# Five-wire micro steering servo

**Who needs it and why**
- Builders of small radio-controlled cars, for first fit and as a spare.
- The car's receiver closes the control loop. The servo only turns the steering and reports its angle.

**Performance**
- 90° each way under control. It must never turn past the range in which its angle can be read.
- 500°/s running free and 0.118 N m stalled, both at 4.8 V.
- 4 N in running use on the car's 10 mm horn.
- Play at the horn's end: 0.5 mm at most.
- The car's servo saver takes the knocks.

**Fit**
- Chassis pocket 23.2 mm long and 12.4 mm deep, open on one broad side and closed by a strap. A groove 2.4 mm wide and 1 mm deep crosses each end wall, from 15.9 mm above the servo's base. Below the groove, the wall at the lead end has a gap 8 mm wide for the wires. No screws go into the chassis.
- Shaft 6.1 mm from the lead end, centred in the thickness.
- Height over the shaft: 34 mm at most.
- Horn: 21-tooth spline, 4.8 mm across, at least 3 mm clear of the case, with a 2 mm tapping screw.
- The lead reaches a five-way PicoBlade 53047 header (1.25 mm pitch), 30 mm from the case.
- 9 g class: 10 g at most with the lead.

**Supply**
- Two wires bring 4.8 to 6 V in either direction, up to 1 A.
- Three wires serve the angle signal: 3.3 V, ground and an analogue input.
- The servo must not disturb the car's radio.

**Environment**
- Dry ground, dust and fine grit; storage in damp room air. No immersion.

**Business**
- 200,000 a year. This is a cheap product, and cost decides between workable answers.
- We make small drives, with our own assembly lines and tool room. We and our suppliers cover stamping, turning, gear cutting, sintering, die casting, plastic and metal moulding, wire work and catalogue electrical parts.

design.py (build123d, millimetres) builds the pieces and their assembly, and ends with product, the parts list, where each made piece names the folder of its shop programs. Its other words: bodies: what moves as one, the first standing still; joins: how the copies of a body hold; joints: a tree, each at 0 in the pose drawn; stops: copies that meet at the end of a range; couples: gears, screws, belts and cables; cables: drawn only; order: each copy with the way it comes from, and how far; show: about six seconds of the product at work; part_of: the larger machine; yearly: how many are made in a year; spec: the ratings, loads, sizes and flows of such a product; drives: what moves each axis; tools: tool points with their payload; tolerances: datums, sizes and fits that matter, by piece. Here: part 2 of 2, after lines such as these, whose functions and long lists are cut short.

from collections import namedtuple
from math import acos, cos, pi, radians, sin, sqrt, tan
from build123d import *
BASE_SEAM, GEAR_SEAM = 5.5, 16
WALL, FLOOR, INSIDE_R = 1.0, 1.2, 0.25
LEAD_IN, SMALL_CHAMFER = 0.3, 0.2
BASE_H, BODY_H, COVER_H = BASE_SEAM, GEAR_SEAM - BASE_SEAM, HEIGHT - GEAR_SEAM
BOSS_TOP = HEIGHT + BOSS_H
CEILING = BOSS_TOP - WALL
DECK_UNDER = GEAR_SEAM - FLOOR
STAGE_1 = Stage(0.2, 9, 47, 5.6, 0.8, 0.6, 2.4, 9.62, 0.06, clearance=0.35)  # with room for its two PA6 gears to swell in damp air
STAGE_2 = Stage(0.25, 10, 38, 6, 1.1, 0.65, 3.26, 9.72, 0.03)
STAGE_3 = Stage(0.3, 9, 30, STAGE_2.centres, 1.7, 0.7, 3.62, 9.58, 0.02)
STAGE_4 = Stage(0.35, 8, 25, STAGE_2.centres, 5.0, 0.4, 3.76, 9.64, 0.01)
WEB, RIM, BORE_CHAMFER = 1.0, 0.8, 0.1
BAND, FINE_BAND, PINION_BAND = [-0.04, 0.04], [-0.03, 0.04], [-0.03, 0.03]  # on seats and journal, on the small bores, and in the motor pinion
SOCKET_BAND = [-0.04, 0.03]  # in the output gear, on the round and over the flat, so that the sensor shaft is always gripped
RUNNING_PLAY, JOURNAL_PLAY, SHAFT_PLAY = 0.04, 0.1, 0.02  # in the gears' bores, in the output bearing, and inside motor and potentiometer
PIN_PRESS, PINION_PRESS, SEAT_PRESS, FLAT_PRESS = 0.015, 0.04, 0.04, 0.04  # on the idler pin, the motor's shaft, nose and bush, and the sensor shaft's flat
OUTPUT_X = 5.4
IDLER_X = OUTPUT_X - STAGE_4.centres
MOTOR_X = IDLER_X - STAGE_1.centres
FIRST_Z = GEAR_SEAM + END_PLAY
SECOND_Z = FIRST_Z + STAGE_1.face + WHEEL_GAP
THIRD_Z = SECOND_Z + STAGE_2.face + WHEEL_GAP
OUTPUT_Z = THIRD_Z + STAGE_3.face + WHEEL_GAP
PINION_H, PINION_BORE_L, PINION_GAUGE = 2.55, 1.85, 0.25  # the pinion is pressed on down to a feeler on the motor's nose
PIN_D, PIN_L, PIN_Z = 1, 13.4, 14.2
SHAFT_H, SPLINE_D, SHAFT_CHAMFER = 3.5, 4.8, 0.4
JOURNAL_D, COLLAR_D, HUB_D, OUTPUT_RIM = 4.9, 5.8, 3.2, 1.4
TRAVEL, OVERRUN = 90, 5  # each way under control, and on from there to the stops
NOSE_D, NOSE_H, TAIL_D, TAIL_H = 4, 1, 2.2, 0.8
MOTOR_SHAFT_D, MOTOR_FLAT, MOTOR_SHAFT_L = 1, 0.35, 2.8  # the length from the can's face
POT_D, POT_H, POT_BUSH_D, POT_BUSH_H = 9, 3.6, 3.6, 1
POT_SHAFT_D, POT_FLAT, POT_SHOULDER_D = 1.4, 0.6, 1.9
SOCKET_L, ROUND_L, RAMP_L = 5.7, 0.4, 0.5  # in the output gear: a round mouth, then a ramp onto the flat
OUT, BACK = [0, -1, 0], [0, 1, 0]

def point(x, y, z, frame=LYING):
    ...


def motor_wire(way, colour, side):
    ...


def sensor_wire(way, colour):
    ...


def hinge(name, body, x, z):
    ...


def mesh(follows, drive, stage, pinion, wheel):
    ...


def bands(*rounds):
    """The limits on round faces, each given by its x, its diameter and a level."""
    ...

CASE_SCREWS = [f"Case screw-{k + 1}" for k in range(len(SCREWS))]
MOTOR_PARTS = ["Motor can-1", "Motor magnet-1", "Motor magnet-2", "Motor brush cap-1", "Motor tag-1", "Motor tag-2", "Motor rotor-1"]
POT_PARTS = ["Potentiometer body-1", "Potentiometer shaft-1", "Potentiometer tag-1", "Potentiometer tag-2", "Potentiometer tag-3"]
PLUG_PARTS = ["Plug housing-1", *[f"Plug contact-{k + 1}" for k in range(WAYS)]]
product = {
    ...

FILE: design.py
    "bodies": {
        "case": ["Middle body-1"],
        "output": ["Output gear-1", "Potentiometer shaft-1"],
        "third gear": ["Third gear-1"],
        "second gear": ["Second gear-1"],
        "first gear": ["First gear-1"],
        "rotor": ["Motor rotor-1", "Motor pinion-1"],
    },
    "joins": [
        ["Motor can-1", "Middle body-1", "press"],
        ["Potentiometer body-1", "Middle body-1", "press"],
        ["Idler pin-1", "Middle body-1", "press"],
        ["Idler pin-1", "Gear cover-1", "press"],
        ["Base cover-1", "Middle body-1", "press"],
        ["Motor pinion-1", "Motor rotor-1", "press"],
        ["Suppression capacitor-1", "Motor tag-1", "solder"],
        ["Suppression capacitor-1", "Motor tag-2", "solder"],
    ],
    "joints": [
        {**hinge("steering", "output", OUTPUT_X, CEILING), "range": [-TRAVEL, TRAVEL]},
        hinge("third gear", "third gear", IDLER_X, THIRD_Z),
        hinge("second gear", "second gear", OUTPUT_X, SECOND_Z),  # it runs on the sensor shaft; its angle is counted from the case
        hinge("first gear", "first gear", IDLER_X, FIRST_Z),
        hinge("motor", "rotor", MOTOR_X, DECK_UNDER),
    ],
    "stops": [{"joint": "steering", "at": end, "between": ["Output gear-1", "Gear cover-1"]} for end in (-TRAVEL - OVERRUN, TRAVEL + OVERRUN)],
    "couples": [
        mesh("third gear", "steering", STAGE_4, "Third gear-1", "Output gear-1"),
        mesh("second gear", "third gear", STAGE_3, "Second gear-1", "Third gear-1"),
        mesh("first gear", "second gear", STAGE_2, "First gear-1", "Second gear-1"),
        mesh("motor", "first gear", STAGE_1, "Motor pinion-1", "First gear-1"),
    ],
    # 207 : 1 at 90% a stage, 4.8 V: 0.88 mN m stalled gives 0.119 N m (1.2 kgf cm), and 17300 rpm gives 60 degrees in 0.12 s.
    "drives": [{"joint": "steering", "by": ["Motor can-1", "Motor rotor-1"], "rated": 0.04, "peak": 0.118, "speed": 500, "brake": False}],
    # The rated 4 N act on the car's 10 mm horn, which isn't part of the servo; the tool point is the spline that takes it
    "tools": [{"on": "Output gear-1", "at": point(OUTPUT_X, 0, BOSS_TOP + SHAFT_H / 2), "payload_kg": 0.4}],
    # The car's receiver holds the controller; the car's power switch is the only cut-off. There is no brake, fan or board in the servo.
    # Sensor rail: 3.3 V from the receiver, 0.7 mA; white and brown to the ends of the 5 kohm track, yellow from the wiper to the receiver's analogue input.
    # Each wire is soldered to its tag and crimped in its contact; neither join is drawn
    "cables": [motor_wire(-2, "black", -1), motor_wire(-1, "#c8201e", 1), sensor_wire(0, "white"), sensor_wire(1, "#d9a514"), sensor_wire(2, "#5c2e12")],
    "order": [
        {"put": ["Middle body-1"]},
        {"put": POT_PARTS, "from": BACK, "travel": 22},
        {"group": "motor", "steps": [
            {"put": MOTOR_PARTS},
            {"put": ["Motor pinion-1"], "from": OUT, "travel": 4},
            {"put": ["Suppression capacitor-1"], "from": [1, 0, 0], "travel": 8},
        ]},
        {"put": ["@motor"], "from": BACK, "travel": 15},
        {"put": PLUG_PARTS, "from": [0, 0, 1], "travel": 10},  # the crimped lead comes with the plug, and is soldered on here
        {"put": ["Base cover-1"], "from": BACK, "travel": 12},  # all that is in so far is pressed in, so the case can be turned onto its base
        {"put": ["Idler pin-1"], "from": OUT, "travel": 6},
        {"put": ["First gear-1"], "from": OUT, "travel": 13},  # teeth, shafts and output bearing are greased; the grease is undrawn
        {"put": ["Second gear-1"], "from": OUT, "travel": 10},
        {"put": ["Third gear-1"], "from": OUT, "travel": 10},
        {"put": ["Output gear-1"], "from": OUT, "travel": 8},  # the sensor shaft is first turned to mid-track, its flat toward the lead, and the lug is set the same way
        {"put": ["Gear cover-1"], "from": OUT, "travel": 18},
        {"put": CASE_SCREWS, "from": BACK, "travel": 21},
    ],
    "show": [
        {"move": {"steering": 45}, "seconds": 0.8},
        {"move": {"steering": -45}, "seconds": 1.2},
        {"move": {"steering": 85}, "seconds": 1.4},
        {"move": {"steering": -85}, "seconds": 1.6},
        {"move": {"steering": 0}, "seconds": 1},
    ],
    "tolerances": {
        "Middle body": bands((IDLER_X, PIN_D - PIN_PRESS, BODY_H - WALL), (MOTOR_X, NOSE_D - SEAT_PRESS, BODY_H - LEAD_IN), (OUTPUT_X, POT_BUSH_D - SEAT_PRESS, BODY_H - LEAD_IN)),
        "Gear cover": bands((IDLER_X, PIN_D - PIN_PRESS, CEILING - GEAR_SEAM), (OUTPUT_X, JOURNAL_D + JOURNAL_PLAY, BOSS_TOP - GEAR_SEAM - LEAD_IN)),
        "Output gear": {"features": [
            *bands((0, JOURNAL_D, BOSS_TOP - OUTPUT_Z - LEAD_IN))["features"],
            {"at": [0, POT_SHAFT_D / 2, SOCKET_L / 2], "size": SOCKET_BAND},
        ]},
        "Motor pinion": {"features": [{"at": [0, (MOTOR_SHAFT_D - PINION_PRESS) / 2, PINION_BORE_L / 2], "size": PINION_BAND}]},
        "First gear": bands((0, PIN_D + RUNNING_PLAY, WEB)),
        "Second gear": bands((0, POT_SHAFT_D + RUNNING_PLAY, WEB)),
        "Third gear": bands((0, PIN_D + RUNNING_PLAY, WEB)),
    },
    "spec": {"grams": 9, "volts": 4.8, "watts": 3.8, "use": "toy", "loads": [{"joint": "steering", "newton_metres": 0.118}]},
}
